**Six-channel continuous-flow blood analyser**

**Who needs it**
- A regional hospital authority, buying by tender for its district laboratories. Serum is now tested by hand, one test at a time.
- Its own technicians will repair the machines on site.

**What it must do**
- Report sodium, potassium, carbon dioxide, chloride, urea and glucose from each serum sample, on one paper record.
- Process at least 50 samples an hour, with at least 35 loaded at once.
- Draw no more than 1 mL from each cup.
- Run each 8-hour day on one filling of reagents and one empty waste vessel, five days a week.
- Allow pump tubing and sample carrier to be changed without tools, with no hand force above 60 N.

**What it must fit**
- Sample cups: 2 mL, 13.2 mm body, 15 mm rim.
- Chart paper: 280 mm wide, edge holes at half-inch pitch.
- Site services: 230 V 50 Hz, up to 600 W, and low-pressure propane. There is no compressed air and no floor drain.
- Space, with everything shut: 2.0 m wide, 1.15 m deep, 1.4 m high.
- Reagents are kept in the machine, up to 20 kg on any one level.
- Any unit taken out for repair: 40 kg at most.

**Surroundings**
- Rooms at 15 to 30 °C; spilt serum, salt solutions and dilute acid; daily wiping.
- Electrical safety to IEC 61010-1.

**Volume, cost and maker**
- 150 a year.
- Works cost aim: €18,000. Tenders are decided largely on price.
- The maker is a sheet-metal, joinery and light machining shop. There is money for one injection mould.
- The assembly crew is small, so each unit must be built and tested by itself.

The designer's answer:

**One sample a minute, six answers**

Fifty samples an hour allows 72 s each. A stock 1 rpm timer motor gives 60 an hour, and six of its seven cams give each result a ten-second slot, 6.5 s of it on the pen. The seventh times the sampler.

Propane is on site, so sodium and potassium are read in a flame against a lithium reference. The other four are read by colour. Urea and glucose use enzyme reagents at 37 °C. Methods near 95 °C would need about five times the holding heat (72 K above a 23 °C room against 14 K) from a 600 W supply.

**Fitting the row into two metres**

The working units are a sampler, a flame photometer, two chemistry modules and a tower with recorder and programmer. Side by side they come to about 2.12 m with the waste can. The flame unit is no wider than the sampler, so it stands behind it, and the width falls to 1.81 m. A single cabinet would also fit, but it could not be built and tested in parts, and a repair would stop at the 40 kg limit.

The price aim settles the bench. It is plywood, routed flat, housed and glued, where a steel frame would add welding and finishing. The 18 mm deck carries about 72 kg over 1,114 mm. Alone it would sag some 3.7 mm (5FL³/384EI, E = 8 GPa). A 70 mm rail beneath more than halves that. The 22 mm shelves sag 0.7 mm under 250 N.

**Cups that stop where the probe comes down**

Forty cups on a 255 mm circle stand 20 mm apart, which leaves 5 mm between rims. A rectangular rack would need a probe moving in two directions. The turntable needs only a swing between cup and wash well.

A stepping motor would need a driver and a holding current. A four-slot Geneva wheel turns 90°, its 18-tooth pinion drives the 180-tooth tray gear through an idler, and the tray moves 9°. A disc locks the wheel between steps.

Two cams on the same shaft lift and swing the probe. The lift is 50 mm: the tip rises from 182 to 232 mm above the deck and clears the 230 mm housing by 2 mm. A spring raises the probe, but only its own 1.7 N takes it down, so it stops on a finger.

- Lift: the cam stretches the spring as the fork goes down. If a finger holds the probe up, that takes at least 1.7 N × 50 mm = 0.085 J over 50° of cam, a peak of 0.15 N m before spring surplus and friction.
- Tray: 1 kg at 0.13 m, accelerated at 5.3 rad/s², takes 0.09 N m at the tray and far less at the camshaft.
- Motor: 0.4 N m × 96/26 gives 1.5 N m before losses.

**Closing nineteen tubes at once**

Each module has one pump for all its streams. Separate pumps would drift against each other. A rotary head would need every tube threaded round a curve. Here ten rollers on two chains run under a flat platen, and the tubes drop into slots.

The gap is 1.6 mm against two 0.85 mm walls. The platen shoe is level for 81 mm and rollers are 38.1 mm apart, so at least two always close each tube. Six springs give 465 N, or 12 N a tube with two rollers at work.

A 12 mm stainless roller carrying 232 N between bearings 104 mm apart bends 0.02 mm. An 8 mm one would bend 0.09 mm, nearly the whole 0.1 mm squeeze. Ball bearings on steel guides let the roller roll on the tubes without scrubbing them.

If drag equalled the full 465 N, the torque at the sprocket's 30.4 mm radius would be 14.1 N m. The air bar's cam adds about 0.5 N m. The 8 N m motor through 30:60 teeth gives about 15 N m after losses, a thin margin at so high a drag, so the real drag must be measured before release. Shafts turn at 6 rpm in oil-soaked bushes.

The latch sees 465 × 83.6/188 = 207 N. Its cam rises 1.8 mm in the last 10°, so with friction the 88 mm lever needs about 37 N there. The cam starts steeper, 2.5 mm in 5.5°, while the tubes are still closing. The full 207 N would take 61 N there before friction. The whole stroke is put at 50 N at most, but the load on the steep part has still to be worked out.

An air bar opens once per roller, so bubbles enter in step with the pump strokes.

**Bringing six plateaus to one pen**

Glucose is the slowest stream, at an estimated 786 s from the splitter. Glass delay coils hold the others back so that they arrive in cam order. Tube length trims the remainder.

The pen runs on a cord driven by a small DC gear motor: 0.08 N m at a 12 mm radius gives 6.7 N. A 50 g carriage brought to 250 mm/s in 0.1 s needs 0.13 N plus pen friction. The chart drum has 12 pins at each end, at half-inch pitch. Its motor gives 0.8 N m after 2:1 gears, or 33 N at the paper before losses.

**Gas, drains and 90 volts**

With no air supply on site, a small compressor sits in a side box with the gas valve. A burner control shuts the gas if the flame fails. The spray chamber drains through a trap with a 135 mm dip, a 13 mbar seal. All drains end in a can on the floor.

Light is read by vacuum phototubes on 90 V. One megohm in each of the three detector leads keeps a touch below 0.1 mA.

Most cables between units run through a rear duct, and the units on the deck unplug at keyed round connectors. One contactor drops every drive, heater and valve. The 2 mm sample and reagent tubing pushes over nipples or sleeves into the glass coils.

**Shapes for a shop with one mould**

The mould goes to the sampler housing, which is deep, visible and often wiped. Its walls have one degree of draft. The tray and base cover are vacuum-formed. Meter pod, pump bezels and door pulls are nylon powder prints. Most cases are 1.2 mm steel, laser-cut and folded, with bends at one thickness inside. Mechanism plates are 6 mm aluminium, cut and then reamed in jigs. Gears are hobbed; cams are milled acetal.

Motors, chains, glassware, optics, valves and controls are bought.

**Building and mending**

The bench is glued first, then back, side box and duct. Each pump grows from its left wall: shafts, first chain, guides, rollers, second chain, right wall. Modules, sampler and flame unit are built on their own, set on the deck and plugged in; the modules' colorimeter lids go on last. Two bolts tie the tall stand to the bench, and the programmer slides in as a drawer.

To change tubes, the operator opens the door, pushes the latch lever back and raises the platen; an interlock stops the pump. The sample tray lifts off by its knob.

**Check against the brief**

- Six results on one record: provided; accuracy and carry-over to be tested.
- Samples an hour: met, 60. Loaded: met, 40.
- Sample drawn: 5 × 0.18 mL/min × 53.5 s = 0.8 mL, to be tested. The tip stops 8 mm above the cup's floor and leaves about 0.6 mL, so a cup needs 1.4 mL.
- Eight-hour day: met at the nominal flows. A 500 mL bottle at 0.7 mL/min lasts 11.9 h; waste is 11.1 mL/min, 5.3 L into a 12 L can. Life at five days a week is to be tested.
- No tools: met. Hand force: 50 N at most by estimate, to be tested once the latch's steep start is worked out; above 60 N it needs a flatter cam.
- Cups and paper: met.
- Site services: met, with its own compressor and waste can. Power: estimated at 2.4 A × 230 V = 552 W, a thin margin; to be tested with everything running.
- Space: met, 1,811 × 1,009 × 1,242 mm.
- Reagents: met. 20 kg is 196 N, and a shelf sags 0.7 mm under 250 N.
- Repair units: the heaviest, the stand with its recorder, is estimated at 30 kg and a module at 26 kg; to be weighed.
- Room temperature: to be tested, since the baths' 37 °C is only 7 K above the warmest room. Spills and wiping: to be tested.
- IEC 61010-1: to be tested.
- Works cost and 150 a year: not costed, nor are the shop's hours counted; both are due before release, against the €18,000. The plywood bench, folded cases and shared stock parts serve it.
- One mould: met. Units built separately: met. Testing one alone needs a bench supply, a changeover switch for the sampler, air and gas for the flame unit and, for the light readings, a spare programmer.

Open weak spots: the bench has no levelling feet, so an uneven floor needs packing; feet must be added. The leak trays under the pump tubes lie level and drain slowly; they must slope to the drip pan. Ten of the panel's 22 span and baseline controls are spares that cost money now; the buyer must be asked whether to drop them.

design.py (build123d, millimetres) builds the pieces and their assembly, and ends with product, the parts list, where each made piece names the folder of its shop programs. Its other words: bodies: what moves as one, the first standing still; joins: how the copies of a body hold; joints: a tree, each at 0 in the pose drawn; stops: copies that meet at the end of a range; couples: gears, screws, belts and cables; followers: pushed along until they touch; springs: their two ends; cables: drawn only; order: each copy with the way it comes from, and how far; show: about six seconds of the product at work; beside: lies by the product; bends: pressed aside as the other moves; carries: the load of its use; yearly: how many are made in a year; spec: the ratings, loads, sizes and flows of such a product; drives: what moves each axis; tools: tool points with their payload. Part 1 of 7:

FILE: design.py
"""Six-channel continuous-flow blood analyzer: bench, sampler, two chemistry modules, recorder and programmer."""

import functools
import math

from build123d import *


def grid(us, vs):
    return [(u, v) for v in vs for u in us]


def both(v, about=0):
    return about - v, about + v


# ---- Sizes: stock and fits
SHEET = 1.2  # casework, bent at an inside radius of one thickness
PLAY = 0.04  # off a shaft that runs
TIGHT = 0.03  # on a shaft that is pressed in
GRIP = 0.08
PANEL_HOLE = 12.2  # for lamps and buttons with an M12 barrel
END_PLAY = 0.2
EDGE = 0.5  # lead-in chamfers
BREAK = 0.3  # brushed off the cut edges of casework that a hand meets
PITCH = {2: 0.4, 3: 0.5, 4: 0.7, 5: 0.8, 6: 1}  # metric coarse threads
CLEAR = {2: 2.4, 3: 3.4, 4: 4.5, 5: 5.5}
SHEET_PILOT, SHEET_CLEAR = 2.7, 4.2  # for 3.5 tapping screws
PLASTIC_PILOT = 2.3  # for 2.9 tapping screws
TAIL_THREAD = 10  # hose tails, M5 in acetal
CLIPS = {4: (9, 0.7), 6: (12, 0.7), 9: (18.5, 1.1)}  # DIN 6799: groove, outside, thickness
BUSHES = {8: (12, 8, 16, 2), 12: (18, 8, 24, 3)}  # flanged sintered bushes: bore, outside, length, flange, its thickness
SWITCH_W, SWITCH_REACH, LEVER_ROOT = 10.3, 13.9, (-8.75, 12)  # V3 microswitch: thickness, middle to cam, hinge of its lever
SWITCH_HOLES = ((-5.15, -11.1), (5.15, 11.1))
CAM_R, LOBE_R = 18, 20.4  # switch cams: they press the lever 0.7 past its pretravel
ROLLER_D, ROLLER_RISE = 12, 4  # crowned cam followers: diameter, middle above the shoulder
HEADS = {"ISO4762": {3: (5.5, 3), 4: (7, 4)}, "ISO7380": {3: (5.7, 1.65), 4: (7.6, 2.2), 5: (9.5, 2.75)},
         "ISO7045": {2: (4, 1.6), 3: (5.6, 2.4), 4: (8, 3.1), 5: (9.5, 3.7)}, "TAPPING": {2.9: (5.5, 2.4), 3.5: (6.6, 2.9)}}

MOTOR_FLAT = {6: 0.5, 7: 1.5, 10: 1}  # depth of the flat on a motor's shaft
METER_BARREL, METER_STUDS = 50, grid(both(42), [0])
SOCKET_HOLE, PLUG_L, SOCKET_DEEP = 20.4, 36, 14  # round M20 connectors, by which each unit unplugs
NIPPLE_D, NIPPLE_BORE = 1.5, 1  # the 2 x 1.2 tubing pushes over them

# ---- Sizes: bench, rear duct and side box
BENCH_W, BENCH_D, SIDE_H, BOARD, SHELF_T, BACK_T = 1150, 914, 878, 18, 22, 12
DECK_Z, SHELF_Z, SET_BACK = 645, (385, 121), 6
HOUSING, TENON_Y = 6, (50, 870)  # depth and run of the housed joints
RAIL_Y, RAIL_H = 250, 70  # stiffens the deck
PLINTH_Y, PLINTH_FOOT, PLINTH_ARCH = 26, 120, 46
PLINTH_H = SHELF_Z[1] - SHELF_T
BACK_SCREWS = grid((120, 330, 1030), [z - SHELF_T / 2 for z in SHELF_Z]) + grid((120, 330), [DECK_Z - BOARD / 2])
MODULE_X, MODULE_Y, MODULE_W, MODULE_D = (397, 763), 3, 365, 907
FEED_HOLE, DRAIN_HOLE, WASH_HOLE, TRAP_HOLE, TUBE_HOLE_D = (165, 36), (325, 690), (368, 350), (368, 798), 16
DUCT_W, DUCT_D, DUCT_Z = 732, 76, (520, 1008)
DUCT_SCREWS = grid(both(330), (545, 610))  # through to the bench's back
DUCT_LID_SCREWS = grid([DUCT_D - 10], (560, 740))
DUCT_PORTS, PORT_D = grid((-340, -30, 26, 336), [730]), 14  # ways to the modules' sockets
ISOLATOR, ISOLATOR_SIZE = (34, 940), (22, 30)  # the mains switch, in the duct's right end
DUCT_TERMINALS, CONTACTOR, TRANSFORMER, CORD_X = (-170, 590), (0, 590), (170, 585), -200
DUCT_EARTH, BOX_EARTH, EARTH_L = (-255, 36), (-90, 640), 10  # earth studs
BOX_PORT, DUCT_END_PORT = (-50, 720), (30, 690)
POD_W, POD_Z, POD_Y = 158, (908, 1012), (-88, -46)  # the meter pod: its face leans from the first y to the second
POD_LEAN = math.degrees(math.atan2(POD_Y[1] - POD_Y[0], POD_Z[1] - POD_Z[0]))
POD_SCREWS = grid(both(68), [960])
BOX_W, BOX_Y, BOX_Z = 130, (450, BENCH_D), (440, 880)
BOX_SCREWS = grid((490, 874), (480, 840))
COMPRESSOR, GAS_VALVE = (620, 560), (790, 740)
BOX_UNIT_SCREWS = [(y, COMPRESSOR[1]) for y in both(70, COMPRESSOR[0])] + [(y, GAS_VALVE[1]) for y in both(30, GAS_VALVE[0])]
FLAP_HINGE = (-BOX_W - 1.2, BOX_Z[1] + 1.2)
TRAP_D, TRAP_H, TRAP_SPOUT = 60, 190, 150

# ---- Sizes: sampler, drawn about its tray's axis on the deck
SAMPLER_AT, SAMPLER_W, FOOT_H = (179, 138), 314, 5
PAN_W, PAN_Y, PAN_TOP, PAN_T = 307, (-105, 318.5), 45, 1.5
COVER_Y, COVER_Z, COVER_T = (-120, 144), (23, 86), 2.5
HOOD_Y, HOOD_TOP, HOOD_WALL = (COVER_Y[1], 322), 230, 3
HOOD_STEP, HOOD_STEP_LEAN = (HOOD_Y[0] + 9.2, COVER_Z[1] + 0.4), 4  # over the cover: y at its foot, and its top; the mould's halves shut on the lean
HOOD_SCREW_Z, HOOD_SIDE_SCREW, HOOD_BACK_SCREWS = 34, 200, both(90)
SWITCH_AT = (-93, 262)
SAMPLER_EARTH, SAMPLER_TERMINALS, BUZZER, CORD_PORT = (-70, 295), (0, 290), (-40, 268), (290, 120)
END_RELAY, PLATE_BOND, SPINDLE_D = (-75, 240), (-62, 290), 12  # relay and earth screw
TRAY_D, TRAY_TOP, TRAY_SEAT, TRAY_T = 283, 195, 177, 2.5
FORMING = 0.14  # by so much a formed wall may come out thicker
CUPS, CUP_CIRCLE, CUP_HOLE, EMPTY = 40, 255, 13.5, (0, 37, 38, 39, 1, 19, 22, 23, 24, 25, 26, 27)
KNOB_D, KNOB_H, KEY_R, PEG_R = 84, 22, 20, 96
PLATE_Z, PLATE_T, PILLAR_H = FOOT_H + PAN_T + 50, 6, 100
PLATE_TOP = PLATE_Z + PLATE_T
TOP_PLATE_Z = PLATE_TOP + PILLAR_H
UPPER_Z = TOP_PLATE_Z + PLATE_T
WELL_END, WELL_PORT_Z, STATION_DWELL, END_PILLAR = 40, UPPER_Z + 12, 150, 115
LOW_PILLARS, PILLARS = grid(both(128), (-30, 297)), [(-95, 165), (-95, 285), (100, 296), (15, 160)]
COLUMN_TOP, COLUMN_CIRCLE = 153, 52
PROBE, PROBE_ARM, SWING, LIFT = (-53, 174), 70, 75, 50
PROBE_TIP, ARM_Z, ROD_Z = 182, (250, 262), 8
FORK_WAY, FORK_LONG, FORK_SHORT, FORK_Z, CAM_REACH = 30, 100, 32, 100, 144
LEVER_WAY, LEVER_REACH, LEVER_ROLLER, LEVER_BEND, LINK_R, GUIDE_LEAD = 61, 134, 60, 118, 24, 110
LIFT_CAM_Z, SWING_CAM_Z, LEVER_Z = 128, 142.5, TOP_PLATE_Z - 13.2
GENEVA_WAY, GENEVA_REACH, GENEVA_LOCK, GENEVA_LEAD = -130, 56, 31, 290  # the tray steps while the probe goes from the cup to the well
PIN_GEAR_Z, GENEVA_Z, TRAIN_Z, GEAR_W = 36, 29, 18, 8
MOTOR_WAY, MOTOR_TEETH, PIN_TEETH, GENEVA_TEETH, IDLER_TEETH, TRAY_TEETH = -60, 26, 96, 18, 110, 180  # module 1
MESH_GAP = 0.1  # added to each centre distance
LEVER_SPRING, FORK_SPRING, CRANK_PULL = (60, 55), (45, -13), 137  # place on the lever and length; place on the fork; direction

# ---- Sizes, drawn about the middle of its front edge on the deck
FLAME_AT, FLAME_W, FLAME_D, FLAME_FRONT, FLAME_TOP, FLAME_SLOPE = (179, 470), 312, 410, 246, 265, 160
SLOPE_ANGLE = math.degrees(math.atan2(FLAME_TOP - FLAME_FRONT, FLAME_SLOPE))
FLAME_SCREWS = grid(both(120), [20])
HATCH, FUEL_KNOB = (-42, 128, 8, 132), (-88, 88)
DAIS_W, DAIS_Y, DAIS_TOP = 244, (165, 395), 317
BURNER = (0, 288)
CHIMNEY_W, CHIMNEY_D, CHIMNEY_CORNER, CHIMNEY_TOP = 210, 176, 40, 576
SHIELD_W, SHIELD_FOOT, HAT_Z = 130, 338, 595
HAT_POSTS = grid(both(55), [BURNER[1] + 28])
CHAMBER_D, CHAMBER_H, BURNER_TUBE, BURNER_TOP = 60, 120, 20, 336
CHAMBER_BORE, SEAL_DEPTH, NEBULIZER_Z, CHAMBER_PORTS = 30, 1.5, 84, (69, 21)  # ports for gas and drain
FLAME_RELAY, FLAME_EARTH, SIDE_PORTS = (95, 130), (110, 230), ((BURNER[1], 90), (BURNER[1] + 40, 24))  # ports for sample and drain
DAIS_PORT, SPARK_PORT, HOSE_PORT, FLAME_SOCKETS = (72, 330), (56, 232), (-60, 75), grid((60, 105), [75])  # for leads, gas and air
SERVICE_WINDOW, COVER_EARTH, LID_BOND = (-100, 100, 104, 236), (-132, 150), (24, 0)
SERVICE_SCREWS = grid(both(SERVICE_WINDOW[1] + 8), (SERVICE_WINDOW[2] + 8, SERVICE_WINDOW[3] - 8))
RING_D, RING_H, RING_EYE, IGNITER_Z, DETECTOR_WAYS = 90, 56, 34, 23, (0, 90, 180)  # the spark gap is 3.3
FLAME_LAMP, FLAME_BUTTON, TRIM_HOLE = (96, 182), (36, 296), (4, 180)

# ---- Sizes: chemistry module, drawn about its front left corner on the deck
TOE_H, TOE_IN, MODULE_H, RIM = 42, 16.5, 230, 12
FLOOR_Z = TOE_H + SHEET
TOP_Z, TOP_T, TOP_END = 224, 4, 735
LEDGE_W, TOP_SCREWS = 25, grid((19.5, MODULE_W - 19.5), (60, 700))
DOOR_Z, DOOR_DEPTH, DOOR_PIVOT, DOOR_OPEN = (42, 216), 16, (8, 49), 87
STAY_R = 40  # the door's quadrant stays
DOOR_STOP = (DOOR_PIVOT[0], DOOR_PIVOT[1] + STAY_R)
RIB, RIB_Y = (10, 25), (324, 638)  # under the work top
PULL_W, PULL_Z, CATCH_X = 78, 182, 290
SLOT_X, SLOT_Y, SLOT_W, CARTRIDGE_W = [47 + 64 * k for k in range(4)], (322, 640), 50, 62
FILLED = [(0, 0), (0, 1), (0, 3), (1, 0), (1, 1), (1, 2), (1, 3)]  # module, slot
DIALYZED = [(0, 0), (0, 1), (0, 3), (1, 0), (1, 3)]  # sodium and potassium, carbon dioxide, glucose, urea, chloride
INJECTOR, RECIPIENT, SPLITTER, DEBUBBLER, TUBE_WAY = (16, 22), (20, 106), (50, 40), (60, 712), (140, 712)
COIL_D, COIL_PITCH, BOBBINS, BOBBIN_FOOT, BOBBIN_H = 53, 3.8, ((190, 670), (256, 670)), 6, 100
PHASING = {"Flame": (0, 0, 16), "Carbonate": (0, 1, 19), "Chloride": (1, 0, 18), "Urea": (1, 1, 3)}  # module, bobbin and turns of each delay coil
DIALYZER, DIALYZER_Y, COIL_Y, COIL_Z = (36, 90, 8), 240, (46, 130), 22
GUARD_Y, GUARD_TOP, GUARD_T = (365, 690), 264, 3
DRIP_PAN = (30, 270, 320, 620)
BATH, BATH_H, MODULE_TERMINALS, MODULE_EARTH = (110, 680), 110, (320, 560), (320, 480)
OPTIC_X, OPTIC_Y, OPTIC_TOP = (68, 318), (767, 903), 260
CASE_PORTS = (888, 150), (888, 125)
LAMP_AT, BENCH_Z, BENCH_H = (193, 868), FLOOR_Z + 130, 40
PHOTOTUBES, LENS_X, FILTER_X, CELL_X, STOP_Y, BEAM_Z = ((-96, 0), (96, 0), (0, -44)), 28, 44, 66, -23, 22
CELL_PATH, CELL_PORTS, CAP_H, CAP_SCREWS = 12.7, (-8, 0, 8), 12, grid(both(40), [-30])  # a cell's ports: stream in, bubbles out, pull-through
OPTIC_PILLARS = grid(both(60, LAMP_AT[0]), [LAMP_AT[1] - 28])
SLIDER_X, SLIDER_Z = [124 + 36 * k for k in range(5)], 249
LID_SCREWS = grid((OPTIC_X[0] + 13, OPTIC_X[1] - 13), [247])

# ---- Sizes: pump, drawn about its middle plane, with the module's y and z
PUMP_X, WALL_X, WALL_T, WALL_Y, WALL_TOP, WALL_FEET = 159, 74, 8, (58, 302), 216, (90, 280)
CHAIN_PITCH, CHAIN_LINKS, SPROCKET_TEETH, CHAIN_X, ROLLERS, ROLLER_L = 9.525, 40, 20, 64, 10, 112  # chain 06B
SPROCKET_R = CHAIN_PITCH / 2 / math.sin(math.pi / SPROCKET_TEETH)
CHAIN_SPAN = (CHAIN_LINKS - SPROCKET_TEETH) / 2 * CHAIN_PITCH
DRIVE_AXIS = (220, 180.5)
IDLE_AXIS, PLATEN_Y = (DRIVE_AXIS[0] - CHAIN_SPAN, DRIVE_AXIS[1]), DRIVE_AXIS[0] - CHAIN_SPAN / 2
PUMP_MODULE, PUMP_TEETH, PUMP_PINION = 1.5, 60, 30
PINION_AXIS = (DRIVE_AXIS[0], DRIVE_AXIS[1] - PUMP_MODULE * (PUMP_TEETH + PUMP_PINION) / 2 - MESH_GAP)
MOTOR_OFFSET, MOTOR_BOLTS = 15, 33  # an 80 mm gear motor: its shaft above its middle, half the square of its screws
GEAR_X = WALL_X + WALL_T + 3 + END_PLAY
ROLL_D, TUBE_WALL, TUBE_GAP = 12, 0.85, 1.6
WHEEL, WHEEL_X = (6, 13, 5), 52  # each roller runs on the guides by two 686 ball bearings
SAMPLE_BORE, WASH_BORE, DRAW_BORE, PULL_BORE, TUBE_BORE = 0.5, 1.6, 1.14, 0.8, 1  # 0.18, 1.8, 0.9, 0.45 and 0.7 mL a minute
# From the left: three tubes for sample, one for wash water, one that draws the flame stream's air off, two that pull through the cells, six for reagents, six for air
TUBE_D, WASH_TUBE, DRAW_TUBE, FIRST_PULL, FIRST_REAGENT, FIRST_AIR = TUBE_BORE + 2 * TUBE_WALL, 3, 4, 5, 7, 13
ROLL_TOP = DRIVE_AXIS[1] + SPROCKET_R + ROLL_D / 2
TUBE_Z, TUBE_X, TUBE_Y = ROLL_TOP + TUBE_GAP / 2, [5 * k - 45 for k in range(19)], (64, 302)
AIR_SEAT, AIR_GAP = TUBE_Z - 1.05, 1.4  # the air bar shuts the tubes on a rubber pad
CROSSBAR_Z, CROSSBAR_W, CROSSBAR_SCREWS = (181, 193), 25, both(7)  # 2.5 clear of the sprockets' teeth
SPLASH_Y, SPLASH_Z, SPLASH_SCREWS = (59, 335), 138.5, grid((75, 290), [147])  # the tray between the tubes and the motor
BLOCK_Y, BLOCK_HALF, BLOCK_Z, AIR_Y, AIR_BAR_X = (83, 255), 7, (207, 221.5), 291, (17.5, 48)
HINGE_AXIS, LATCH_PIN, LATCH_AXIS, ARM_X, ARM_T = (256, 229), (68, 229), (68, 198), 67, 6
PLATEN_OPEN, LATCH_OPEN, LATCH_TAIL, GUARD_SCREW_Z, INTERLOCK = 100, 24.7, (11, -8), (72, 160), (-97, 173)
LATCH_D, LATCH_CAM = 8, ((0, 2), (1.8, 12), (4.3, 17.5))  # the hooks' cam: rise and angle
HANDLE_AT, HANDLE_KNEE, HANDLE_END, LATCH_SPRING_L = -90, (-27, -12), (-54, -69), 54  # the latch's lever lies behind the door
PLATEN_Z, PLATEN_L, PLATEN_SPRINGS = (231, 245), 108, grid((-36, 0, 36), both(24))  # 465 N in all: 8 to 12 N wherever a roller shuts a tube
SHOE_T, SHOE_L, SHOE_PINS = 8, 89, grid(both(54), [0])  # the shoe's screws stand beside the tubes
LID_Y, LID_WING, LID_HOLES = (103, 243), 102, grid(both(58), both(44))
ROCKER_AXIS, AIR_LEVER_X, AIR_TAIL, AIR_ANCHOR_Z, AIR_ANCHOR_D = (275, 226), GEAR_X + 18, 20, 166, 6
AIR_CAM_R, AIR_CAM_RISE, AIR_CAM_SCREWS = 38, 4, 27
BEZEL_X, BEZEL_Y, BEZEL_TOP = (-113, 134), (72, 321), 237
OPENING_END = 313  # of the work top and the bezel: room for the tubes to bend up
BEZEL_SCREWS, PUMP_LAMP, PUMP_SWITCH = [(-99, 90), (-99, 300), (110, 90), (124, 304)], (121, 268), (120.5, 205)

# ---- Sizes: stand and recorder, drawn about the middle of the stand's front edge on the floor
TOWER_AT, STAND_W, STAND_Y, STAND_H, STAND_T, STAND_FLANGE = (1412, 434), 484, (2, 456), 968, 1.5, 30
FRAME_Z, FRAME_WINDOW = (60, 640, STAND_H), (145, 70)  # the window's half width and its margins
STAND_SCREWS = grid(both(STAND_W / 2 - 14), (100, 570))
RACK_SCREWS, DRAWER_SCREWS = grid(both(226), (325, 425)), grid(both(226), [270])  # the first hold the case, the others lock the drawer in it
TIE_Y, TIE_Z = both(150), 560  # two bolts tie the stand to the bench, about the middle of its side
FASCIA_Y, FASCIA_Z = -14, 868
MASK_W, MASK_Y, MASK_Z, MASK_WINDOW = 414, -29, (614, 866), (147, 812, 850)
CHEEK_X, CHEEK_T, CHEEK_TOP, CHEEK_FEET, MASK_SCREW_Z = 160, 6, 861, (40, 170), (680, 846)
DRUM, DRUM_D, CHART_W, CHART_SLOPE, CHART_Y, PIN_X, FEED_PINS = (0, 812), 48.3, 280, 35, -314, 134, 12
DRUM_TEETH, DRUM_MOTOR_WAY, DRUM_MOTOR_GAP = 52, -35, 22
ROLL, ROLL_R, NOSE_R, GUIDE_T, GUIDE_SCREWS = (60, 715), 40, 18, 2, grid(both(100), [794])
BRACE_W, BRACE_Z, BRACE_SCREWS, STAND_PORT, STAND_EARTH = 120, 650, grid(both(40), [636]), (-110, 690), (200, 250)
PEN_TRAVEL, PEN_X, ROD_Y, ROD_LEVEL = 250, 75, (20, 37), 851
PAPER, PAPER_LIFT, PEN_L, PEN_FLOAT, LEAF_SCREW_Y = 0.15, 0.02, 26, 1.5, 27.5
PEN_TIP = DRUM[1] + DRUM_D / 2 + PAPER_LIFT + PAPER
PULLEY_X, PULLEY_Y, PULLEY_R, BRIDGE_SCREWS = 144, 64, 12, (56, 76)
SCALE_Z, THUMB_SCREWS = (842, 864), grid(both(100), [857])

# ---- Sizes: programmer, drawn about the middle of its front edge on the stand
RACK_W, RACK_D, RACK_H, RACK_FOOT = 488, 462, 263, 30
LOUVRE, LOUVRES = (86, 12, 5), grid((76, 223, 370), (204, 223, 242))  # length, width, rise; middles
PANEL_W, PANEL_Y, PANEL_Z = 481, (2, 5), (3, 259)
HANDLE_X, HANDLE_Z = 212, (27, 99)
CHANNEL_X, SPAN_Z, BASELINE_Z = [33.2 * (k - 5.5) for k in range(12)], 119, 72  # six span and six baseline controls are in use; the rest are spare
TIMER_DIAL, GAIN_DIAL, SELECTOR, SMALL_KNOBS, PANEL_METER = (-93, 213), (-152, 211), (-4, 188), ((-187, 187), (-58, 187)), (105, 214)
BUTTONS, BUTTON_SIZE, TOGGLE, ZERO_SCREW = ((193, 232), (193, 200)), (20, 26), (191, 161), (105, 168)
CAM_FRAME_X, CAM_FRAME_Z, CAM_FRAME_T, CAM_FRAME_SCREWS = (-128, -72), (162, 252), 2, ((-121, 183), (-79, 245))
TIMING_CAMS, TIMING_DWELL, TIMER_GAP, FRAME_GAP, TIMER_EARTH = 7, 10, 32, 6, (-118, 50)  # each cam holds its switch for 6.5 seconds
CHANNEL_BOARD, SERVO_BOARD, BOARD_T = ((-70, 110), (200, 100)), ((110, 110), (100, 80)), 2  # middle, size
CHASSIS_D, CHASSIS_H, RACK_EARTH, GUSSET_D, GUSSET_TOP = 300, 38, (170, 22), 200, 250
SUPPLY, RACK_TERMINALS, RACK_SOCKETS = (-40, 225), (120, 235), grid((-120, -80, 70, 110), [21])  # sockets: detectors, pen, chart motor, mains
BIAS_SUPPLY, BIAS_REACH, BIAS_BODY = (120, 187), 52, (40, 25, 32)  # middle; from there to each screw; half length, half width, height
BIAS_VOLTS, BIAS_INLET = 90, (79, 45)  # on the detectors' anodes; its header, from the channel board's middle

# ---- Sizes: what stands on the shelves and on the floor
TALL_BOTTLE, TALL_Y, TALL_X, BLUE_X = (62, 200, 232), 16, (160, 231, 301, 635, 711, 781, 859, 932, 1000), 376
WASTE_CAN, WASTE_AT, WASTE_NECK = (140, 300, 340), (-80, 60), (22, 48)


# ---- Geometry
AXES = {"x": (1, 0, 0), "y": (0, 1, 0), "z": (0, 0, 1)}
CUT = Mode.SUBTRACT


def polar(r, angle, about=(0, 0)):
    return about[0] + r * math.cos(math.radians(angle)), about[1] + r * math.sin(math.radians(angle))


def bearing(a, b):
    """The direction from a to b, in degrees."""
    return math.degrees(math.atan2(b[1] - a[1], b[0] - a[0]))


def crossing(a, ra, b, rb, side):
    """Where the circles about a and b cross, left (1) or right (-1) of the line from a to b."""
    d = math.dist(a, b)
    return polar(ra, bearing(a, b) + side * math.degrees(math.acos((d * d + ra * ra - rb * rb) / (2 * d * ra))), a)


def meshed(a, teeth_a, turn_a, b, teeth_b):
    """The turn at which the wheel at b meshes with the wheel at a."""
    line = bearing(a, b)
    return line + 180 + 180 / teeth_b - (turn_a - line) * teeth_a / teeth_b


def vector(way):
    return Vector(AXES[way[1]]) * (1 if way[0] == "+" else -1) if isinstance(way, str) else Vector(way)


def spot(x=0, y=0, z=0, way="+z", turn=0):
    """A place whose own z points the given way."""
    return Location(Plane((x, y, z), x_dir=AXES["y" if way[1] == "x" else "x"], z_dir=vector(way))) * Rot(0, 0, turn)


# ---- Sketches
def rect(u0, u1, v0, v1, r=0):
    return outline((u0, v0, r), (u1, v0, r), (u1, v1, r), (u0, v1, r))


def discs(d, *centres):
    with BuildSketch() as sketch:
        with Locations(*(centres or [(0, 0)])):
            Circle(d / 2)
    return sketch.sketch


def slot(a, b, width):
    with BuildSketch() as sketch:
        with Locations(((a[0] + b[0]) / 2, (a[1] + b[1]) / 2)):
            SlotCenterToCenter(math.dist(a, b), width, rotation=bearing(a, b))
    return sketch.sketch


def hexagon(across_flats):
    with BuildSketch() as sketch:
        RegularPolygon(across_flats / 2, 6, major_radius=False)
    return sketch.sketch


def outline(*corners):
    """A closed outline through (u, v) or (u, v, radius)."""
    points, ends = [Vector(*c[:2]) for c in corners], []
    with BuildSketch() as sketch:
        with BuildLine():
            for k, (p, c) in enumerate(zip(points, corners)):
                a, b, r = (points[k - 1] - p).normalized(), (points[(k + 1) % len(points)] - p).normalized(), c[2] if len(c) > 2 else 0
                half = math.radians(a.get_angle(b)) / 2
                ends.append((p + a * (r / math.tan(half)), p + b * (r / math.tan(half))))
                if r:
                    ThreePointArc(ends[-1][0], p + (a + b).normalized() * (r / math.sin(half) - r), ends[-1][1])
            for (_, a), (b, _) in zip(ends, ends[1:] + ends[:1]):
                if (b - a).length > 1e-6:
                    Line(a, b)
        make_face()
    return sketch.sketch


def strip(t, *corners):
    """The section of a sheet that lies left of a path; a corner's third number is its inside radius, else t."""
    points = [Vector(*c[:2]) for c in corners]
    ways = [(b - a).normalized() for a, b in zip(points, points[1:])]
    near, far = [], []
    for p, c, a, b in zip(points, corners, ways[:1] + ways, ways + ways[-1:]):
        r, bend = c[2] if len(c) > 2 else t, a.cross(b).Z
        q = p + Vector(-a.Y - b.Y, a.X + b.X) * (t / (1 + a.dot(b)))
        radii = (0, 0) if abs(bend) < 1e-9 else (r + t, r) if bend > 0 else (r, r + t)
        near.append((p.X, p.Y, radii[0]))
        far.append((q.X, q.Y, radii[1]))
    return outline(*near, *far[::-1])


def teeth(module, count):
    """Involute teeth of 20 degrees with a backlash of a tenth of the module, one on +x."""
    pitch = module * count / 2
    base, root, tip = pitch * math.cos(math.radians(20)), pitch - 1.25 * module, pitch + module
    involute = lambda r: math.tan(a := math.acos(min(base / r, 1))) - a
    half = lambda r: math.degrees((math.pi / 2 - 0.1) / count + involute(pitch) - involute(r))
    radii = (max(base, root), pitch, tip)
    edges = []
    for a in (k * 360 / count for k in range(count)):
        up, down = ([polar(r, a + side * half(r)) for r in radii] for side in (-1, 1))
        foot = polar(root, a + half(radii[0]))
        edges += [Edge.make_line(polar(root, a - half(base)), up[0]), Edge.make_line(down[0], foot)] if base > root else []
        edges += [Edge.make_three_point_arc(*up), Edge.make_line(up[2], down[2]), Edge.make_three_point_arc(*down),
                  Edge.make_line(foot, polar(root, a + 360 / count - half(radii[0])))]
    return Face(Wire(edges))


def cam_outline(centres):
    """The cam that a follower touches while its middle runs through these points, anticlockwise."""
    points = [Vector(*p) for p in centres]
    ways = [(points[(k + 1) % len(points)] - points[k - 1]).normalized() for k in range(len(points))]
    rim = [p + Vector(-w.Y, w.X) * (ROLLER_D / 2 + 0.02) for p, w in zip(points, ways)]
    with BuildSketch() as sketch:
        with BuildLine():
            Spline(*rim, periodic=True)
        make_face()
    return sketch.sketch


# ---- Features. A sketch across x is drawn in (y, z), across y in (x, z), across z in (x, y).
def pad(axis, a, b, *sketches, mode=Mode.ADD):
    plane = {"x": Plane.YZ.offset(min(a, b)), "y": Plane.XZ.offset(-min(a, b)), "z": Plane.XY.offset(min(a, b))}[axis]
    for sketch in sketches:
        extrude(plane * sketch, amount=abs(b - a), dir=AXES[axis], mode=mode)


def pocket(axis, a, b, *sketches):
    pad(axis, a, b, *sketches, mode=CUT)


def holes(axis, a, b, d, *centres):
    pocket(axis, a, b, discs(d, *centres))


def tapped(axis, a, b, m, *centres):
    """Blind threads from the face at a to b, with their core holes three pitches deeper."""
    holes(axis, a, b, m, *centres)
    holes(axis, a, b + math.copysign(3 * PITCH[m], b - a), m - PITCH[m], *centres)


def turned(*corners, mode=Mode.ADD):
    revolve(Plane.XZ * outline(*corners), Axis.Z, mode=mode)


def stepped(z, *steps, bore=0, edge=EDGE):
    """A round body along z from z: (diameter, up to z) for each step, its ends and its bore chamfered."""
    rim = []
    for d, end in steps:
        rim += [(d / 2, z), (d / 2, end)]
        z = end
    (r0, z0), (r1, z1), r = rim[0], rim[-1], bore / 2
    if edge:
        rim = [(r0 - edge, z0), (r0, z0 + edge), *rim[1:-1], (r1, z1 - edge), (r1 - edge, z1)]
    lead = 0.3 if bore and edge and min(r0, r1) - r > 1.5 else 0
    turned(*rim, *([(r + lead, z1), (r, z1 - lead), (r, z0 + lead), (r + lead, z0)] if lead else [(r, z1), (r, z0)]))


def groove(z, clip):
    """The groove of a DIN 6799 clip that lies on z."""
    turned((clip / 2, z - 0.05), (clip, z - 0.05), (clip, z + CLIPS[clip][1] + 0.05), (clip / 2, z + CLIPS[clip][1] + 0.05), mode=CUT)


def flanged(axis, at, way, u0, u1, v0, v1, heights, t=SHEET):
    """A sheet whose outer face lies across the axis at `at`, with flanges that stand `way` (1 or -1) at u0, u1, v0 and v1; 0 is no flange."""
    u_axis, v_axis = {"x": "yz", "y": "xz", "z": "xy"}[axis]
    edges = [e + s * 2 * t * bool(h) for e, s, h in zip((u0, u1, v0, v1), (1, -1, 1, -1), heights)]
    pad(axis, at, at + way * t, rect(*edges))
    for k, (e, s, h) in enumerate(zip((u0, u1, v0, v1), (1, -1, 1, -1), heights)):
        if h:
            across, along, (a, b) = (u_axis, v_axis, (2, 3)) if k < 2 else (v_axis, u_axis, (0, 1))
            point = lambda c, w, r=0: (c, at + way * w, r) if across < axis else (at + way * w, c, r)
            pad(along, edges[a], edges[b], outline(point(e + s * 2 * t, 0), point(e, 0, 2 * t), point(e, 2 * t), point(e + s * t, 2 * t),
                point(e + s * t, t, t), point(e + s * 2 * t, t)))
            reach = [(t - 0.3) * bool(heights[i]) for i in (a, b)]  # the corners close to a gap of 0.4
            pad(along, edges[a] - reach[0], edges[b] + reach[1], outline(point(e, 2 * t), point(e, h), point(e + s * t, h), point(e + s * t, 2 * t)))


def break_edges(sheet, size):
    """Chamfers the cut edges of a sheet, except round holes and corner reliefs. Size 0 leaves it as cut."""
    normals = {}
    for face in sheet.faces():
        for edge in face.edges().filter_by(lambda e: e.length >= 10 and not e.is_closed):
            normals.setdefault(edge, []).append(face.normal_at(edge @ 0.5))
    if size:
        chamfer([edge for edge, (a, b) in normals.items() if abs(a.dot(b)) < 0.5], size)


# ---- Standard parts
@functools.cache
def make_screw(kind, d, length):
    with BuildPart() as screw:
        tip = [(0, -length), (0.1 * d, -length), (d / 2, 0.8 * d - length)] if kind in ("WOOD", "TAPPING") else [(0, -length), (0.38 * d, -length),
            (d / 2, 0.12 * d - length)]
        head, high = HEADS.get(kind, {}).get(d, (d, 0))
        if kind == "WOOD":
            turned(*tip, (d / 2, -d / 2), (d, 0), (0, 0))
        elif kind == "ISO4026":
            turned(*tip, (d / 2, 0), (0, 0))
        else:
            shoulder, crown = {"ISO4762": (0.9, 0.45), "ISO7380": (0.2, 0.27)}.get(kind, (0.45, 0.3))
            turned(*tip, (d / 2, 0), (head / 2, 0), (head / 2, shoulder * high), (crown * head, high), (0, high))
        if kind in ("ISO4762", "ISO7380", "ISO4026"):
            pocket("z", high - 0.4 * d, high, hexagon({"ISO4762": 0.8, "ISO7380": 0.62, "ISO4026": 0.5}[kind] * d))
        else:
            pocket("z", high - 0.4 * d, high, rect(*both(0.45 * d), *both(0.1 * d)), rect(*both(0.1 * d), *both(0.45 * d)))
    return screw.part


def make_nut(m, across_flats, high):
    with BuildPart() as nut:
        pad("z", 0, high, hexagon(across_flats))
        holes("z", 0, high, m)
    return nut.part


def make_standoff(m, length, stud=0):
    with BuildPart() as standoff:
        pad("z", 0, length, hexagon(1.5 * m + 1))
        holes("z", length, max(length - 3 * m, 0), m)
        if stud:
            pad("z", -stud, 0, discs(m))
        else:
            holes("z", 0, 3 * m, m)
    return standoff.part


def make_dowel(d, length):
    with BuildPart() as dowel:
        stepped(0, (d, length), edge=0.1 * d)
    return dowel.part


def make_headed_pin(length, d=4):
    """A spring's anchor: the head keeps the loop on."""
    r = (d + TIGHT) / 2
    with BuildPart() as pin:
        turned((0, 0), (d / 2 - 0.4, 0), (r, 1), (r, length), (d / 2 + 1.3, length), (d / 2 + 1.3, length + 1.8, 1.5), (0, length + 1.8))
    return pin.part


def make_grommet(hole, bore, t=SHEET):
    """The sheet's face lies on z = 0, and the sheet under it."""
    with BuildPart() as grommet:
        rim = hole / 2 + 2.5
        turned((bore / 2, 1.5), (rim, 1.5, 0.6), (rim, 0), (hole / 2, 0), (hole / 2, -t), (hole / 2 + 0.8, -t), (hole / 2 - 0.5, -t - 1.5),
               (bore / 2, -t - 1.5))
    return grommet.part


def make_spring_pin(d, length):
    with BuildPart() as pin:
        stepped(-length / 2, (d, length / 2), bore=0.6 * d, edge=0.1 * d)
    return pin.part


def make_clip(size):
    outside, thick = CLIPS[size]
    with BuildPart() as clip:
        pad("z", 0, thick, discs(outside))
        pocket("z", 0, thick, discs(size), outline((0, -0.42 * size), (outside / 2, -0.42 * size), (outside / 2, 0.42 * size), (0, 0.42 * size)))
    return clip.part


def make_bush(bore):
    outside, length, flange, thick = BUSHES[bore]
    with BuildPart() as bush:
        stepped(thick - length, (outside, 0), (flange, thick), bore=bore, edge=0.4)
    return bush.part


def make_cam_follower():
    with BuildPart() as follower:
        with Locations((0, 0, ROLLER_RISE)):
            Sphere(ROLLER_D / 2)
        pad("z", 0.5, 2 * ROLLER_RISE - 0.5, discs(2 * ROLLER_D), mode=Mode.INTERSECT)
        stepped(-5, (4, 0), (7, 1), edge=0)
    return follower.part


def make_foot(stud):
    with BuildPart() as foot:
        turned((0, -5), (8, -5), (10, 0), (2, 0), (2, stud), (0, stud))
    return foot.part


def make_spring(outer, wire, length):
    with BuildPart() as spring:
        stepped(0, (outer, length), bore=outer - 2 * wire, edge=0)
    return spring.part


def make_terminals(ways):
    """A fused screw terminal block on its foot, with a hole at each end."""
    with BuildPart() as block:
        pad("z", 0, 3, rect(*both(5 * ways + 12), -11, 11, 2))
        pad("z", 3, 18, rect(*both(5 * ways), -11, 11))
        holes("z", 0, 3, SHEET_CLEAR, *grid(both(5 * ways + 6), [0]))
        holes("z", 15, 18, 5, *grid([10 * k - 5 * (ways - 1) for k in range(ways)], both(5.5)))
    return block.part


def make_timer_motor():
    """The flat 49 mm synchronous gear motor: its ears' face lies on z = 0."""
    with BuildPart() as motor:
        turned((0, -19), (24.5, -19, 1.5), (24.5, 0), (6, 0), (6, 1.5), (3.55, 1.5), (3.55, -8), (0, -8))
        pad("z", -1, 0, slot((20, 0), (30, 0), 9), slot((-20, 0), (-30, 0), 9))
        holes("z", -1, 0, 4.2, (-30, 0), (30, 0))
        pad("z", -17, -7, rect(-7, 7, -28.5, -23))  # the leads' outlet
    return motor.part


def make_microswitch():
    """Its plunger side faces -x."""
    with BuildPart() as switch:
        pad("z", *both(SWITCH_W / 2), rect(-8, 8, -14, 14, 2))
        holes("z", *both(SWITCH_W / 2), 3.1, *SWITCH_HOLES)
    return switch.part


def make_switch_lever():
    (x, y), face = LEVER_ROOT, 0.1 - SWITCH_REACH
    with BuildPart() as lever:
        pad("z", -3.2, 3.2, discs(1.4, LEVER_ROOT), strip(0.4, (x, y + 0.2), (x - 1.25, y + 0.2), (face, 3, 5), (face, -5)))
    return lever.part


def make_switch_cam(dwell):
    """Its lobe lies about +x, and holds the switch for 29 degrees more than its dwell."""
    half, ramp = dwell / 2, 14
    with BuildPart() as cam:
        with BuildSketch():
            with BuildLine():
                Polyline(polar(LOBE_R, half), polar(CAM_R, half + ramp), (0, 0), polar(CAM_R, -half - ramp), polar(LOBE_R, -half))
                CenterArc((0, 0), LOBE_R, -half, dwell)
            make_face()
            Circle(CAM_R)
        extrude(amount=4)
        pad("z", 4, SWITCH_W - 0.05, discs(20))
        holes("z", 0, SWITCH_W, 8)
        holes("y", 0, 11, 3, (0, 7))
    return cam.part


def make_motor_shaft(d, inside, length, flat):
    with BuildPart() as shaft:
        stepped(-inside, (d, length))
        pocket("z", length - flat, length, rect(-d, d, d / 2 - MOTOR_FLAT[d], d))
    return shaft.part


def make_pilot_lamp():
    with BuildPart() as lamp:
        turned((0, -32), (6, -32), (6, 0), (7, 0), (7, 2), (4, 2), (4, 3.5, 1.2), (0, 3.5))
    return lamp.part


def make_hose_tail(hose=4, bore=2.5):
    """Its thread is sealed with PTFE tape."""
    r = hose / 2
    with BuildPart() as tail:
        pad("z", 0, 4, hexagon(8))
        turned((0, -TAIL_THREAD), (2.5, -TAIL_THREAD), (2.5, 0), (r, 4), *[p for z in (8, 11, 14) for p in ((r, z), (1.2 * r, z))], (r, 18), (0, 18))
        holes("z", -TAIL_THREAD, 18, bore)
    return tail.part


def make_socket():
    """A keyed round socket whose flange lies on z = 0, outside the wall."""
    with BuildPart() as socket:
        stepped(-SOCKET_DEEP, (20, 0), (25, 2))
        holes("z", -10, 2, 14)
    return socket.part


def make_plug():
    """Its bayonet ring locks it in the socket, and its tail grips the cable."""
    with BuildPart() as plug:
        stepped(-9, (14 + TIGHT, 2), (22, PLUG_L - 10), (14, PLUG_L))
    return plug.part


def make_meter_case():
    with BuildPart() as case:
        pad("z", 0, 6, rect(-61, 61, -34, 34, 2))
        pocket("z", 1.5, 3.5, rect(-55, 55, -29, 29, 1))
        pocket("z", 3.5, 6, rect(-54, 54, -28, 28, 1))
        pad("z", -24, 0, discs(METER_BARREL - 0.6))
        pad("z", -9, 0, discs(3, *METER_STUDS))
    return case.part


def make_meter_dial():
    with BuildPart() as dial:
        pad("z", 1.5, 3.5, rect(-55, 55, -29, 29, 1))
        for a in range(50, 131, 8):
            pocket("z", 3.2, 3.5, slot(polar(54, a, (0, -40)), polar(60, a, (0, -40)), 0.8))
        pad("z", 3.5, 4.3, slot(polar(16, 104, (0, -40)), polar(56, 104, (0, -40)), 1))  # the pointer
    return dial.part


def make_knob(d, high, shaft=6.35, nut=0):
    """A push-on knob with a skirt, hollow under it for the nut of its control."""
    with BuildPart() as knob:
        turned((0, 0), (d / 2, 0), (d / 2, nut + 1.5), (0.3 * d, nut + 4), (0.27 * d, high, 1), (0, high))
        holes("z", 0, high - 3, shaft - TIGHT)
        if nut:
            holes("z", 0, nut, 16)
    return knob.part


# ---- Bench
def side_panel():
    pad("x", 0, BOARD, rect(0, BENCH_D, 0, SIDE_H))
    for top, thick in ((DECK_Z, BOARD), *((z, SHELF_T) for z in SHELF_Z)):
        pocket("x", BOARD - HOUSING, BOARD, rect(TENON_Y[0] - 20, TENON_Y[1] + 20, top - thick, top + 0.1, 5))
    pocket("x", BOARD - HOUSING, BOARD, rect(PLINTH_Y, PLINTH_Y + BOARD + 0.1, -10, 85, 5),
           rect(RAIL_Y, RAIL_Y + BOARD + 0.1, DECK_Z - BOARD - RAIL_H + 3, DECK_Z - 5, 5))


def make_left_side():
    with BuildPart() as side:
        side_panel()
        holes("x", 0, BOARD, 2.5, *BOX_SCREWS, *BOX_UNIT_SCREWS)
    return side.part


def make_right_side():
    with BuildPart() as side:
        side_panel()
        holes("x", 0, BOARD, CLEAR[5], *grid([TOWER_AT[1] + sum(STAND_Y) / 2 + y for y in TIE_Y], [TIE_Z]))
        mirror(about=Plane.YZ, mode=Mode.REPLACE)
    return side.part


def housed_board(thick, screw_xs):
    x0, x1, y1 = BOARD, BENCH_W - BOARD, BENCH_D - BACK_T
    a, b = TENON_Y
    pad("z", -thick, 0, outline((x0, SET_BACK), (x1, SET_BACK), (x1, a, 5), (x1 + HOUSING, a), (x1 + HOUSING, b), (x1, b, 5), (x1, y1),
                                (x0, y1), (x0, b, 5), (x0 - HOUSING, b), (x0 - HOUSING, a), (x0, a, 5)))
    holes("y", y1, y1 - 30, 2.8, *grid(screw_xs, [-thick / 2]))


def make_deck():
    with BuildPart() as deck:
        housed_board(BOARD, (120, 330))
        holes("z", -BOARD, 0, TUBE_HOLE_D, WASH_HOLE, TRAP_HOLE, *[(x + u, MODULE_Y + v) for x in MODULE_X for u, v in (FEED_HOLE, DRAIN_HOLE)])
    return deck.part


def make_deck_rail():
    x0, x1, shoulder = BOARD, BENCH_W - BOARD, 15 - RAIL_H
    with BuildPart() as rail:
        pad("y", 0, BOARD, outline((x0, -RAIL_H), (x1, -RAIL_H), (x1, shoulder, 5), (x1 + HOUSING, shoulder), (x1 + HOUSING, 0), (x0 - HOUSING, 0),
                                   (x0 - HOUSING, shoulder), (x0, shoulder, 5)))
    return rail.part


def make_shelf():
    with BuildPart() as shelf:
        housed_board(SHELF_T, (120, 330, 1030))
    return shelf.part


def make_shelf_lip():
    with BuildPart() as lip:
        pad("x", BOARD, BENCH_W - BOARD, rect(SET_BACK, SET_BACK + 6, 0, 4))
    return lip.part


def make_plinth():
    x0, x1 = BOARD, BENCH_W - BOARD
    with BuildPart() as plinth:
        pad("y", 0, BOARD, outline((x0 - HOUSING, 0), (x0 + PLINTH_FOOT, 0), (x0 + PLINTH_FOOT + 70, PLINTH_ARCH, 10), (x1 - PLINTH_FOOT - 70, PLINTH_ARCH, 10),
                                   (x1 - PLINTH_FOOT, 0),
                                   (x1 + HOUSING, 0), (x1 + HOUSING, 70), (x1, 70, 5), (x1, PLINTH_H), (x0, PLINTH_H), (x0, 70, 5), (x0 - HOUSING, 70)))
    return plinth.part


def make_bench_back():
    middle = MODULE_X[1]
    with BuildPart() as back:
        pad("y", -BACK_T, 0, rect(BOARD + 0.2, BENCH_W - BOARD - 0.2, PLINTH_H - 15, DECK_Z))
        holes("y", -BACK_T, 0, 4.5, *BACK_SCREWS)
        holes("y", -BACK_T, 0, 2.5, *[(middle + x, z) for x, z in DUCT_SCREWS + duct_unit_screws()])
    return back.part


# ---- Rear duct, drawn about the middle of its front face
def duct_unit_screws():
    return [(x + s * reach, z) for (x, z), reach in ((DUCT_TERMINALS, 46), (CONTACTOR, 30), (TRANSFORMER, 45)) for s in (-1, 1)]


def make_duct(edge=BREAK):
    with BuildPart() as duct:
        flanged("y", 0, 1, *both(DUCT_W / 2), *DUCT_Z, [DUCT_D] * 4)
        holes("y", 0, SHEET, SHEET_CLEAR, *DUCT_SCREWS, *duct_unit_screws())
        holes("y", 0, SHEET, 3.4, *POD_SCREWS)
        holes("y", 0, SHEET, 20, (0, POD_SCREWS[0][1]))
        holes("y", 0, SHEET, 26, *DUCT_PORTS)
        pocket("x", DUCT_W / 2 - SHEET, DUCT_W / 2, rect(*both(ISOLATOR_SIZE[0] / 2, ISOLATOR[0]), *both(ISOLATOR_SIZE[1] / 2, ISOLATOR[1])))
        holes("x", *both(DUCT_W), SHEET_CLEAR, *DUCT_LID_SCREWS)
        holes("x", *both(DUCT_W), 30, DUCT_END_PORT)
        holes("z", DUCT_Z[0], DUCT_Z[0] + SHEET, 16, (CORD_X, 36))
        holes("z", DUCT_Z[0], DUCT_Z[0] + SHEET, CLEAR[4], DUCT_EARTH)
        break_edges(duct, edge)
    return duct.part


def make_duct_lid(edge=BREAK):
    with BuildPart() as lid:
        flanged("y", DUCT_D, -1, *both(DUCT_W / 2 - SHEET), DUCT_Z[0] + 1.5, DUCT_Z[1] - 1.5, (20, 20, 0, 0))
        holes("x", *both(DUCT_W), SHEET_PILOT, *DUCT_LID_SCREWS)
        break_edges(lid, edge)
    return lid.part


def make_cord_gland():
    with BuildPart() as gland:
        stepped(-8, (16, 0), (15.2, 7), (21, 19), (17, 25), bore=9, edge=0)
        pad("z", 0, 3.5, hexagon(19))
        holes("z", -8, 25, 9)
    return gland.part


def make_mains_plug():
    with BuildPart() as plug:
        stepped(0, (12, 14), (34, 48), edge=2)
        pad("z", 48, 67, discs(4.8, (-9.5, 0), (9.5, 0)))
    return plug.part


def footed_unit(reach, wide, *body):
    """A bought unit on a foot with two holes."""
    pad("z", 0, 3, rect(*both(reach + 7), *both(wide / 2), 3))
    holes("z", 0, 3, SHEET_CLEAR, *grid(both(reach), [0]))
    for half_x, half_y, high in body:
        pad("z", 3, high, rect(*both(half_x), *both(half_y), 3))


def make_contactor():
    with BuildPart() as contactor:
        footed_unit(30, 50, (22, 34, 40), (22, 18, 62))
    return contactor.part


def make_isolator():
    w, h = ISOLATOR_SIZE
    with BuildPart() as switch:
        pad("z", -26, 0, rect(*both((w + GRIP) / 2), *both(h / 2)))
        pad("z", 0, 2, rect(*both(w / 2 + 1.5), *both(h / 2 + 1.5), 1))
        pad("x", *both(w / 2 - 2), outline((-12, 2), (12, 2), (12, 7), (0, 4), (-12, 3)))
    return switch.part


def make_lamp_transformer():
    with BuildPart() as transformer:
        footed_unit(45, 50, (38, 16, 64), (24, 30, 52))
    return transformer.part

def make_meter_pod():
    (y0, y1), (z0, z1), wall = POD_Y, POD_Z, 3
    with BuildPart() as pod:
        pad("x", *both(POD_W / 2), outline((0, z0), (0, z1), (y1, z1, 3), (y0, z0, 3)))
        pocket("x", *both(POD_W / 2 - wall), outline((0, z0 + wall), (0, z1 - wall), (y1 + 2, z1 - wall), (y0 + 4.5, z0 + wall)))
        for x, z in POD_SCREWS:
            pad("y", -14, 0, rect(*sorted((x - math.copysign(5, x), math.copysign(POD_W / 2 - 1, x))), z - 5, z + 5))
        holes("y", -11, 0, PLASTIC_PILOT, *POD_SCREWS)
        extrude(Plane(pod_face(0)) * discs(METER_BARREL), amount=-8, mode=CUT)
        extrude(Plane(pod_face(0)) * discs(CLEAR[3], *METER_STUDS), amount=-8, mode=CUT)
        extrude(Plane(pod_face(-48)) * discs(5), amount=-8, mode=CUT)  # reaches the zero screw
    return pod.part


def pod_face(along):
    return Pos(0, sum(POD_Y) / 2, sum(POD_Z) / 2) * Rot(90 - POD_LEAN, 0, 0) * Pos(0, along + 10, 0)


# ---- Side box: air and gas for the flame
def make_side_box(edge=BREAK):
    with BuildPart() as box:
        flanged("x", 0, -1, *BOX_Y, *BOX_Z, (BOX_W, BOX_W, 0, BOX_W))
        holes("x", -SHEET, 0, SHEET_CLEAR, *BOX_SCREWS, *BOX_UNIT_SCREWS)
        holes("y", BOX_Y[1] - SHEET, BOX_Y[1], 30, BOX_PORT)
        holes("y", BOX_Y[1] - SHEET, BOX_Y[1], CLEAR[4], BOX_EARTH)
        break_edges(box, edge)
    return box.part


def make_side_flap(edge=BREAK):
    with BuildPart() as flap:
        pad("x", -BOX_W - SHEET, -BOX_W, rect(*BOX_Y, BOX_Z[0], BOX_Z[1] - 3, 2))
        for k in range(8):  # air for the compressor
            pocket("x", -BOX_W - SHEET, -BOX_W, slot((560, 500 + 14 * k), (680, 500 + 14 * k), 5))
        break_edges(flap, edge)
    return flap.part


def make_hinge_leaf(fixed):
    """One half of a piano hinge 32 x 0.8 along y: the fixed leaf lies along +x, the other along -z."""
    length, knuckle = 420, 20
    with BuildPart() as leaf:
        pad("y", 0, length, rect(2.3, 16, -1.2, -0.4) if fixed else rect(-0.8, 0, -16, -2.3))
        for k in range(0 if fixed else 1, length // knuckle, 2):
            pad("y", k * knuckle + 0.1 * bool(k), min((k + 1) * knuckle - 0.1, length), discs(3.6), rect(0, 3, -1.2, -0.4) if fixed else rect(-0.8, 0, -3, 0))
        pad("y", 0, length, discs(2 if fixed else 2.1), mode=Mode.ADD if fixed else CUT)
    return leaf.part


def make_compressor():
    with BuildPart() as compressor:
        footed_unit(70, 80, (30, 45, 105))
        pad("x", -58, 58, discs(84, (0, 50)))
    return compressor.part


def make_gas_valve():
    with BuildPart() as valve:
        footed_unit(30, 30, (20, 14, 28))
        pad("z", 28, 66, discs(28))
    return valve.part


# ---- Sampler: what follows from its sizes
CUP = crossing(PROBE, PROBE_ARM, (0, 0), CUP_CIRCLE / 2, 1)
TRAY_TURN, WASH_WAY = bearing((0, 0), CUP), bearing(PROBE, CUP) + SWING
WELL = polar(PROBE_ARM, WASH_WAY, PROBE)
CAMSHAFT = polar(CAM_REACH, FORK_WAY, PROBE)
FORK_TILT = math.degrees(math.asin(LIFT / 2 / FORK_LONG))
FORK_PIVOT = polar(FORK_LONG * (1 + math.cos(math.radians(FORK_TILT))) / 2, FORK_WAY, PROBE)
POST = polar(13.2, FORK_WAY + 90, FORK_PIVOT)
LEVER_PIVOT = polar(LEVER_REACH, LEVER_WAY, PROBE)
LINK_WAY = LEVER_WAY + SWING / 2
CRANK_PIN = polar(LINK_R, LINK_WAY, PROBE)
CRANK_ANCHOR = polar(LEVER_SPRING[1] + 4, CRANK_PULL, CRANK_PIN)
LEVER_TURN = bearing(LEVER_PIVOT, CRANK_PIN)
LEVER_HOOK = polar(LEVER_SPRING[0], LEVER_TURN, LEVER_PIVOT)
LEVER_ANCHOR = polar(LEVER_SPRING[1] + 4, LEVER_TURN - 90, LEVER_HOOK)
GENEVA, GENEVA_R = polar(GENEVA_REACH, GENEVA_WAY, CAMSHAFT), GENEVA_REACH / math.sqrt(2)
CAM_TURN = GENEVA_WAY - GENEVA_LEAD
SAMPLER_MOTOR = polar((MOTOR_TEETH + PIN_TEETH) / 2 + MESH_GAP, MOTOR_WAY, CAMSHAFT)
IDLER = crossing(GENEVA, (GENEVA_TEETH + IDLER_TEETH) / 2 + MESH_GAP, (0, 0), (IDLER_TEETH + TRAY_TEETH) / 2 + MESH_GAP, 1)
SPOOL_Z = FORK_Z - LIFT / 2
STATION_SWITCH, END_SWITCH = polar(CAM_R + SWITCH_REACH, 0, CAMSHAFT), (0, PEG_R + 1.1 - SWITCH_REACH)  # the peg presses the lever 2.5
STATION_SCREWS, END_SCREWS = [(STATION_SWITCH[0] + u, STATION_SWITCH[1] - v) for u, v in SWITCH_HOLES], [(-v, END_SWITCH[1] - u) for u, v in SWITCH_HOLES]
FORK_PLACE = spot(*FORK_PIVOT, FORK_Z, turn=FORK_WAY) * Rot(0, -FORK_TILT, 0)
FORK_HOOK = (FORK_PLACE * Pos(-FORK_SPRING[0], FORK_SPRING[1], 0)).position + Vector(0, 0, 2)
FORK_SPRING_L = round(TOP_PLATE_Z - FORK_HOOK.Z, 1)


def eased(angle, a, b):
    return (1 - math.cos(math.pi * min(max((angle - a) / (b - a), 0), 1))) / 2


def probe_down(angle):
    """Twice a turn the probe rises over 50 degrees, stays up for 60, and goes down again."""
    return 1 - eased(angle % 180, 10, 60) + eased(angle % 180, 120, 170)


def probe_at_cup(angle):
    return eased(angle, 60, 120) - eased(angle, 240, 300)


def well_points(*alongs):
    return [(WELL[0] + a, WELL[1]) for a in alongs]


def motor_screws():
    return [polar(24, MOTOR_WAY + 45 + 90 * k, SAMPLER_MOTOR) for k in range(4)]


def post_screws():
    return [polar(a, FORK_WAY, POST) for a in both(5)]


def column_screws(turn):
    return [polar(COLUMN_CIRCLE / 2, turn + 120 * k) for k in range(3)]


def make_sampler_pan():
    high = PAN_TOP - FOOT_H
    with BuildPart() as pan:
        flanged("z", FOOT_H, 1, *both(PAN_W / 2), *PAN_Y, [high] * 4, PAN_T)
        pocket("z", FOOT_H, PAN_TOP, *[rect(*both(5, x), *both(5, PAN_Y[1])) for x in both(PAN_W / 2)])  # the housing's corners are round
        holes("z", FOOT_H, FOOT_H + PAN_T, CLEAR[4], *LOW_PILLARS, SAMPLER_EARTH)
        holes("x", *both(PAN_W), SHEET_PILOT, (HOOD_SIDE_SCREW, HOOD_SCREW_Z))
        holes("y", PAN_Y[1] - PAN_T, PAN_Y[1], SHEET_PILOT, *grid(HOOD_BACK_SCREWS, [HOOD_SCREW_Z]))
    return pan.part


def cover_form(wall, back):
    """The base cover's outside, less a wall: drafted sides that flare to a lip."""
    z0, z1 = COVER_Z
    rows = ((z0, 3), (z0 + 8, 2.6), (z0 + 13, 0.3), (z1 - wall, -2.3))
    with BuildPart() as form:
        loft([Plane.XY.offset(z) * rect(*both(SAMPLER_W / 2 + out - wall), COVER_Y[0] - out + wall, back + out - wall, 8 + out - wall) for z, out in rows],
             ruled=True)
        fillet(form.edges().group_by(Axis.Z)[-1], 5.5 - wall)
    return form.part


def make_sampler_cover():
    with BuildPart() as cover:
        add(cover_form(0, COVER_Y[1] + 30))
        add(cover_form(COVER_T, COVER_Y[1] + 30), mode=CUT)
        pocket("y", COVER_Y[1] - 0.3, COVER_Y[1] + 60, rect(*both(SAMPLER_W), 0, 2 * COVER_Z[1]))
        holes("z", COVER_Z[1] - 5, COVER_Z[1], 34)
        holes("z", COVER_Z[1] - 5, COVER_Z[1], 8, END_SWITCH, *END_SCREWS)  # the end switch's pillars and lead
        holes("z", COVER_Z[1] - 5, COVER_Z[1], CLEAR[4], *column_screws(30))
    return cover.part


def hood_form(wall):
    """The housing's outside, less a wall, with a degree of draft; its left front stands forward over the cover."""
    (y0, y1), high = HOOD_Y, HOOD_TOP - wall - COVER_Z[0]

    def plan(w):
        half, front = SAMPLER_W / 2 - w, y0 - 1 + w
        return outline((-half, front - 8, 8 - w), (-52 - w / 2, front - 8, 4), (-40 - w / 2, front, 4), (half, front, 8 - w), (half, y1 - w, 8 - w),
                       (-half, y1 - w, 8 - w))

    with BuildPart() as form:
        loft([Plane.XY.offset(COVER_Z[0] + z) * plan(wall + z * math.tan(math.radians(1))) for z in (0, high)], ruled=True)
        fillet(form.edges().group_by(Axis.Z)[-1], 4 - wall)
    return form.part
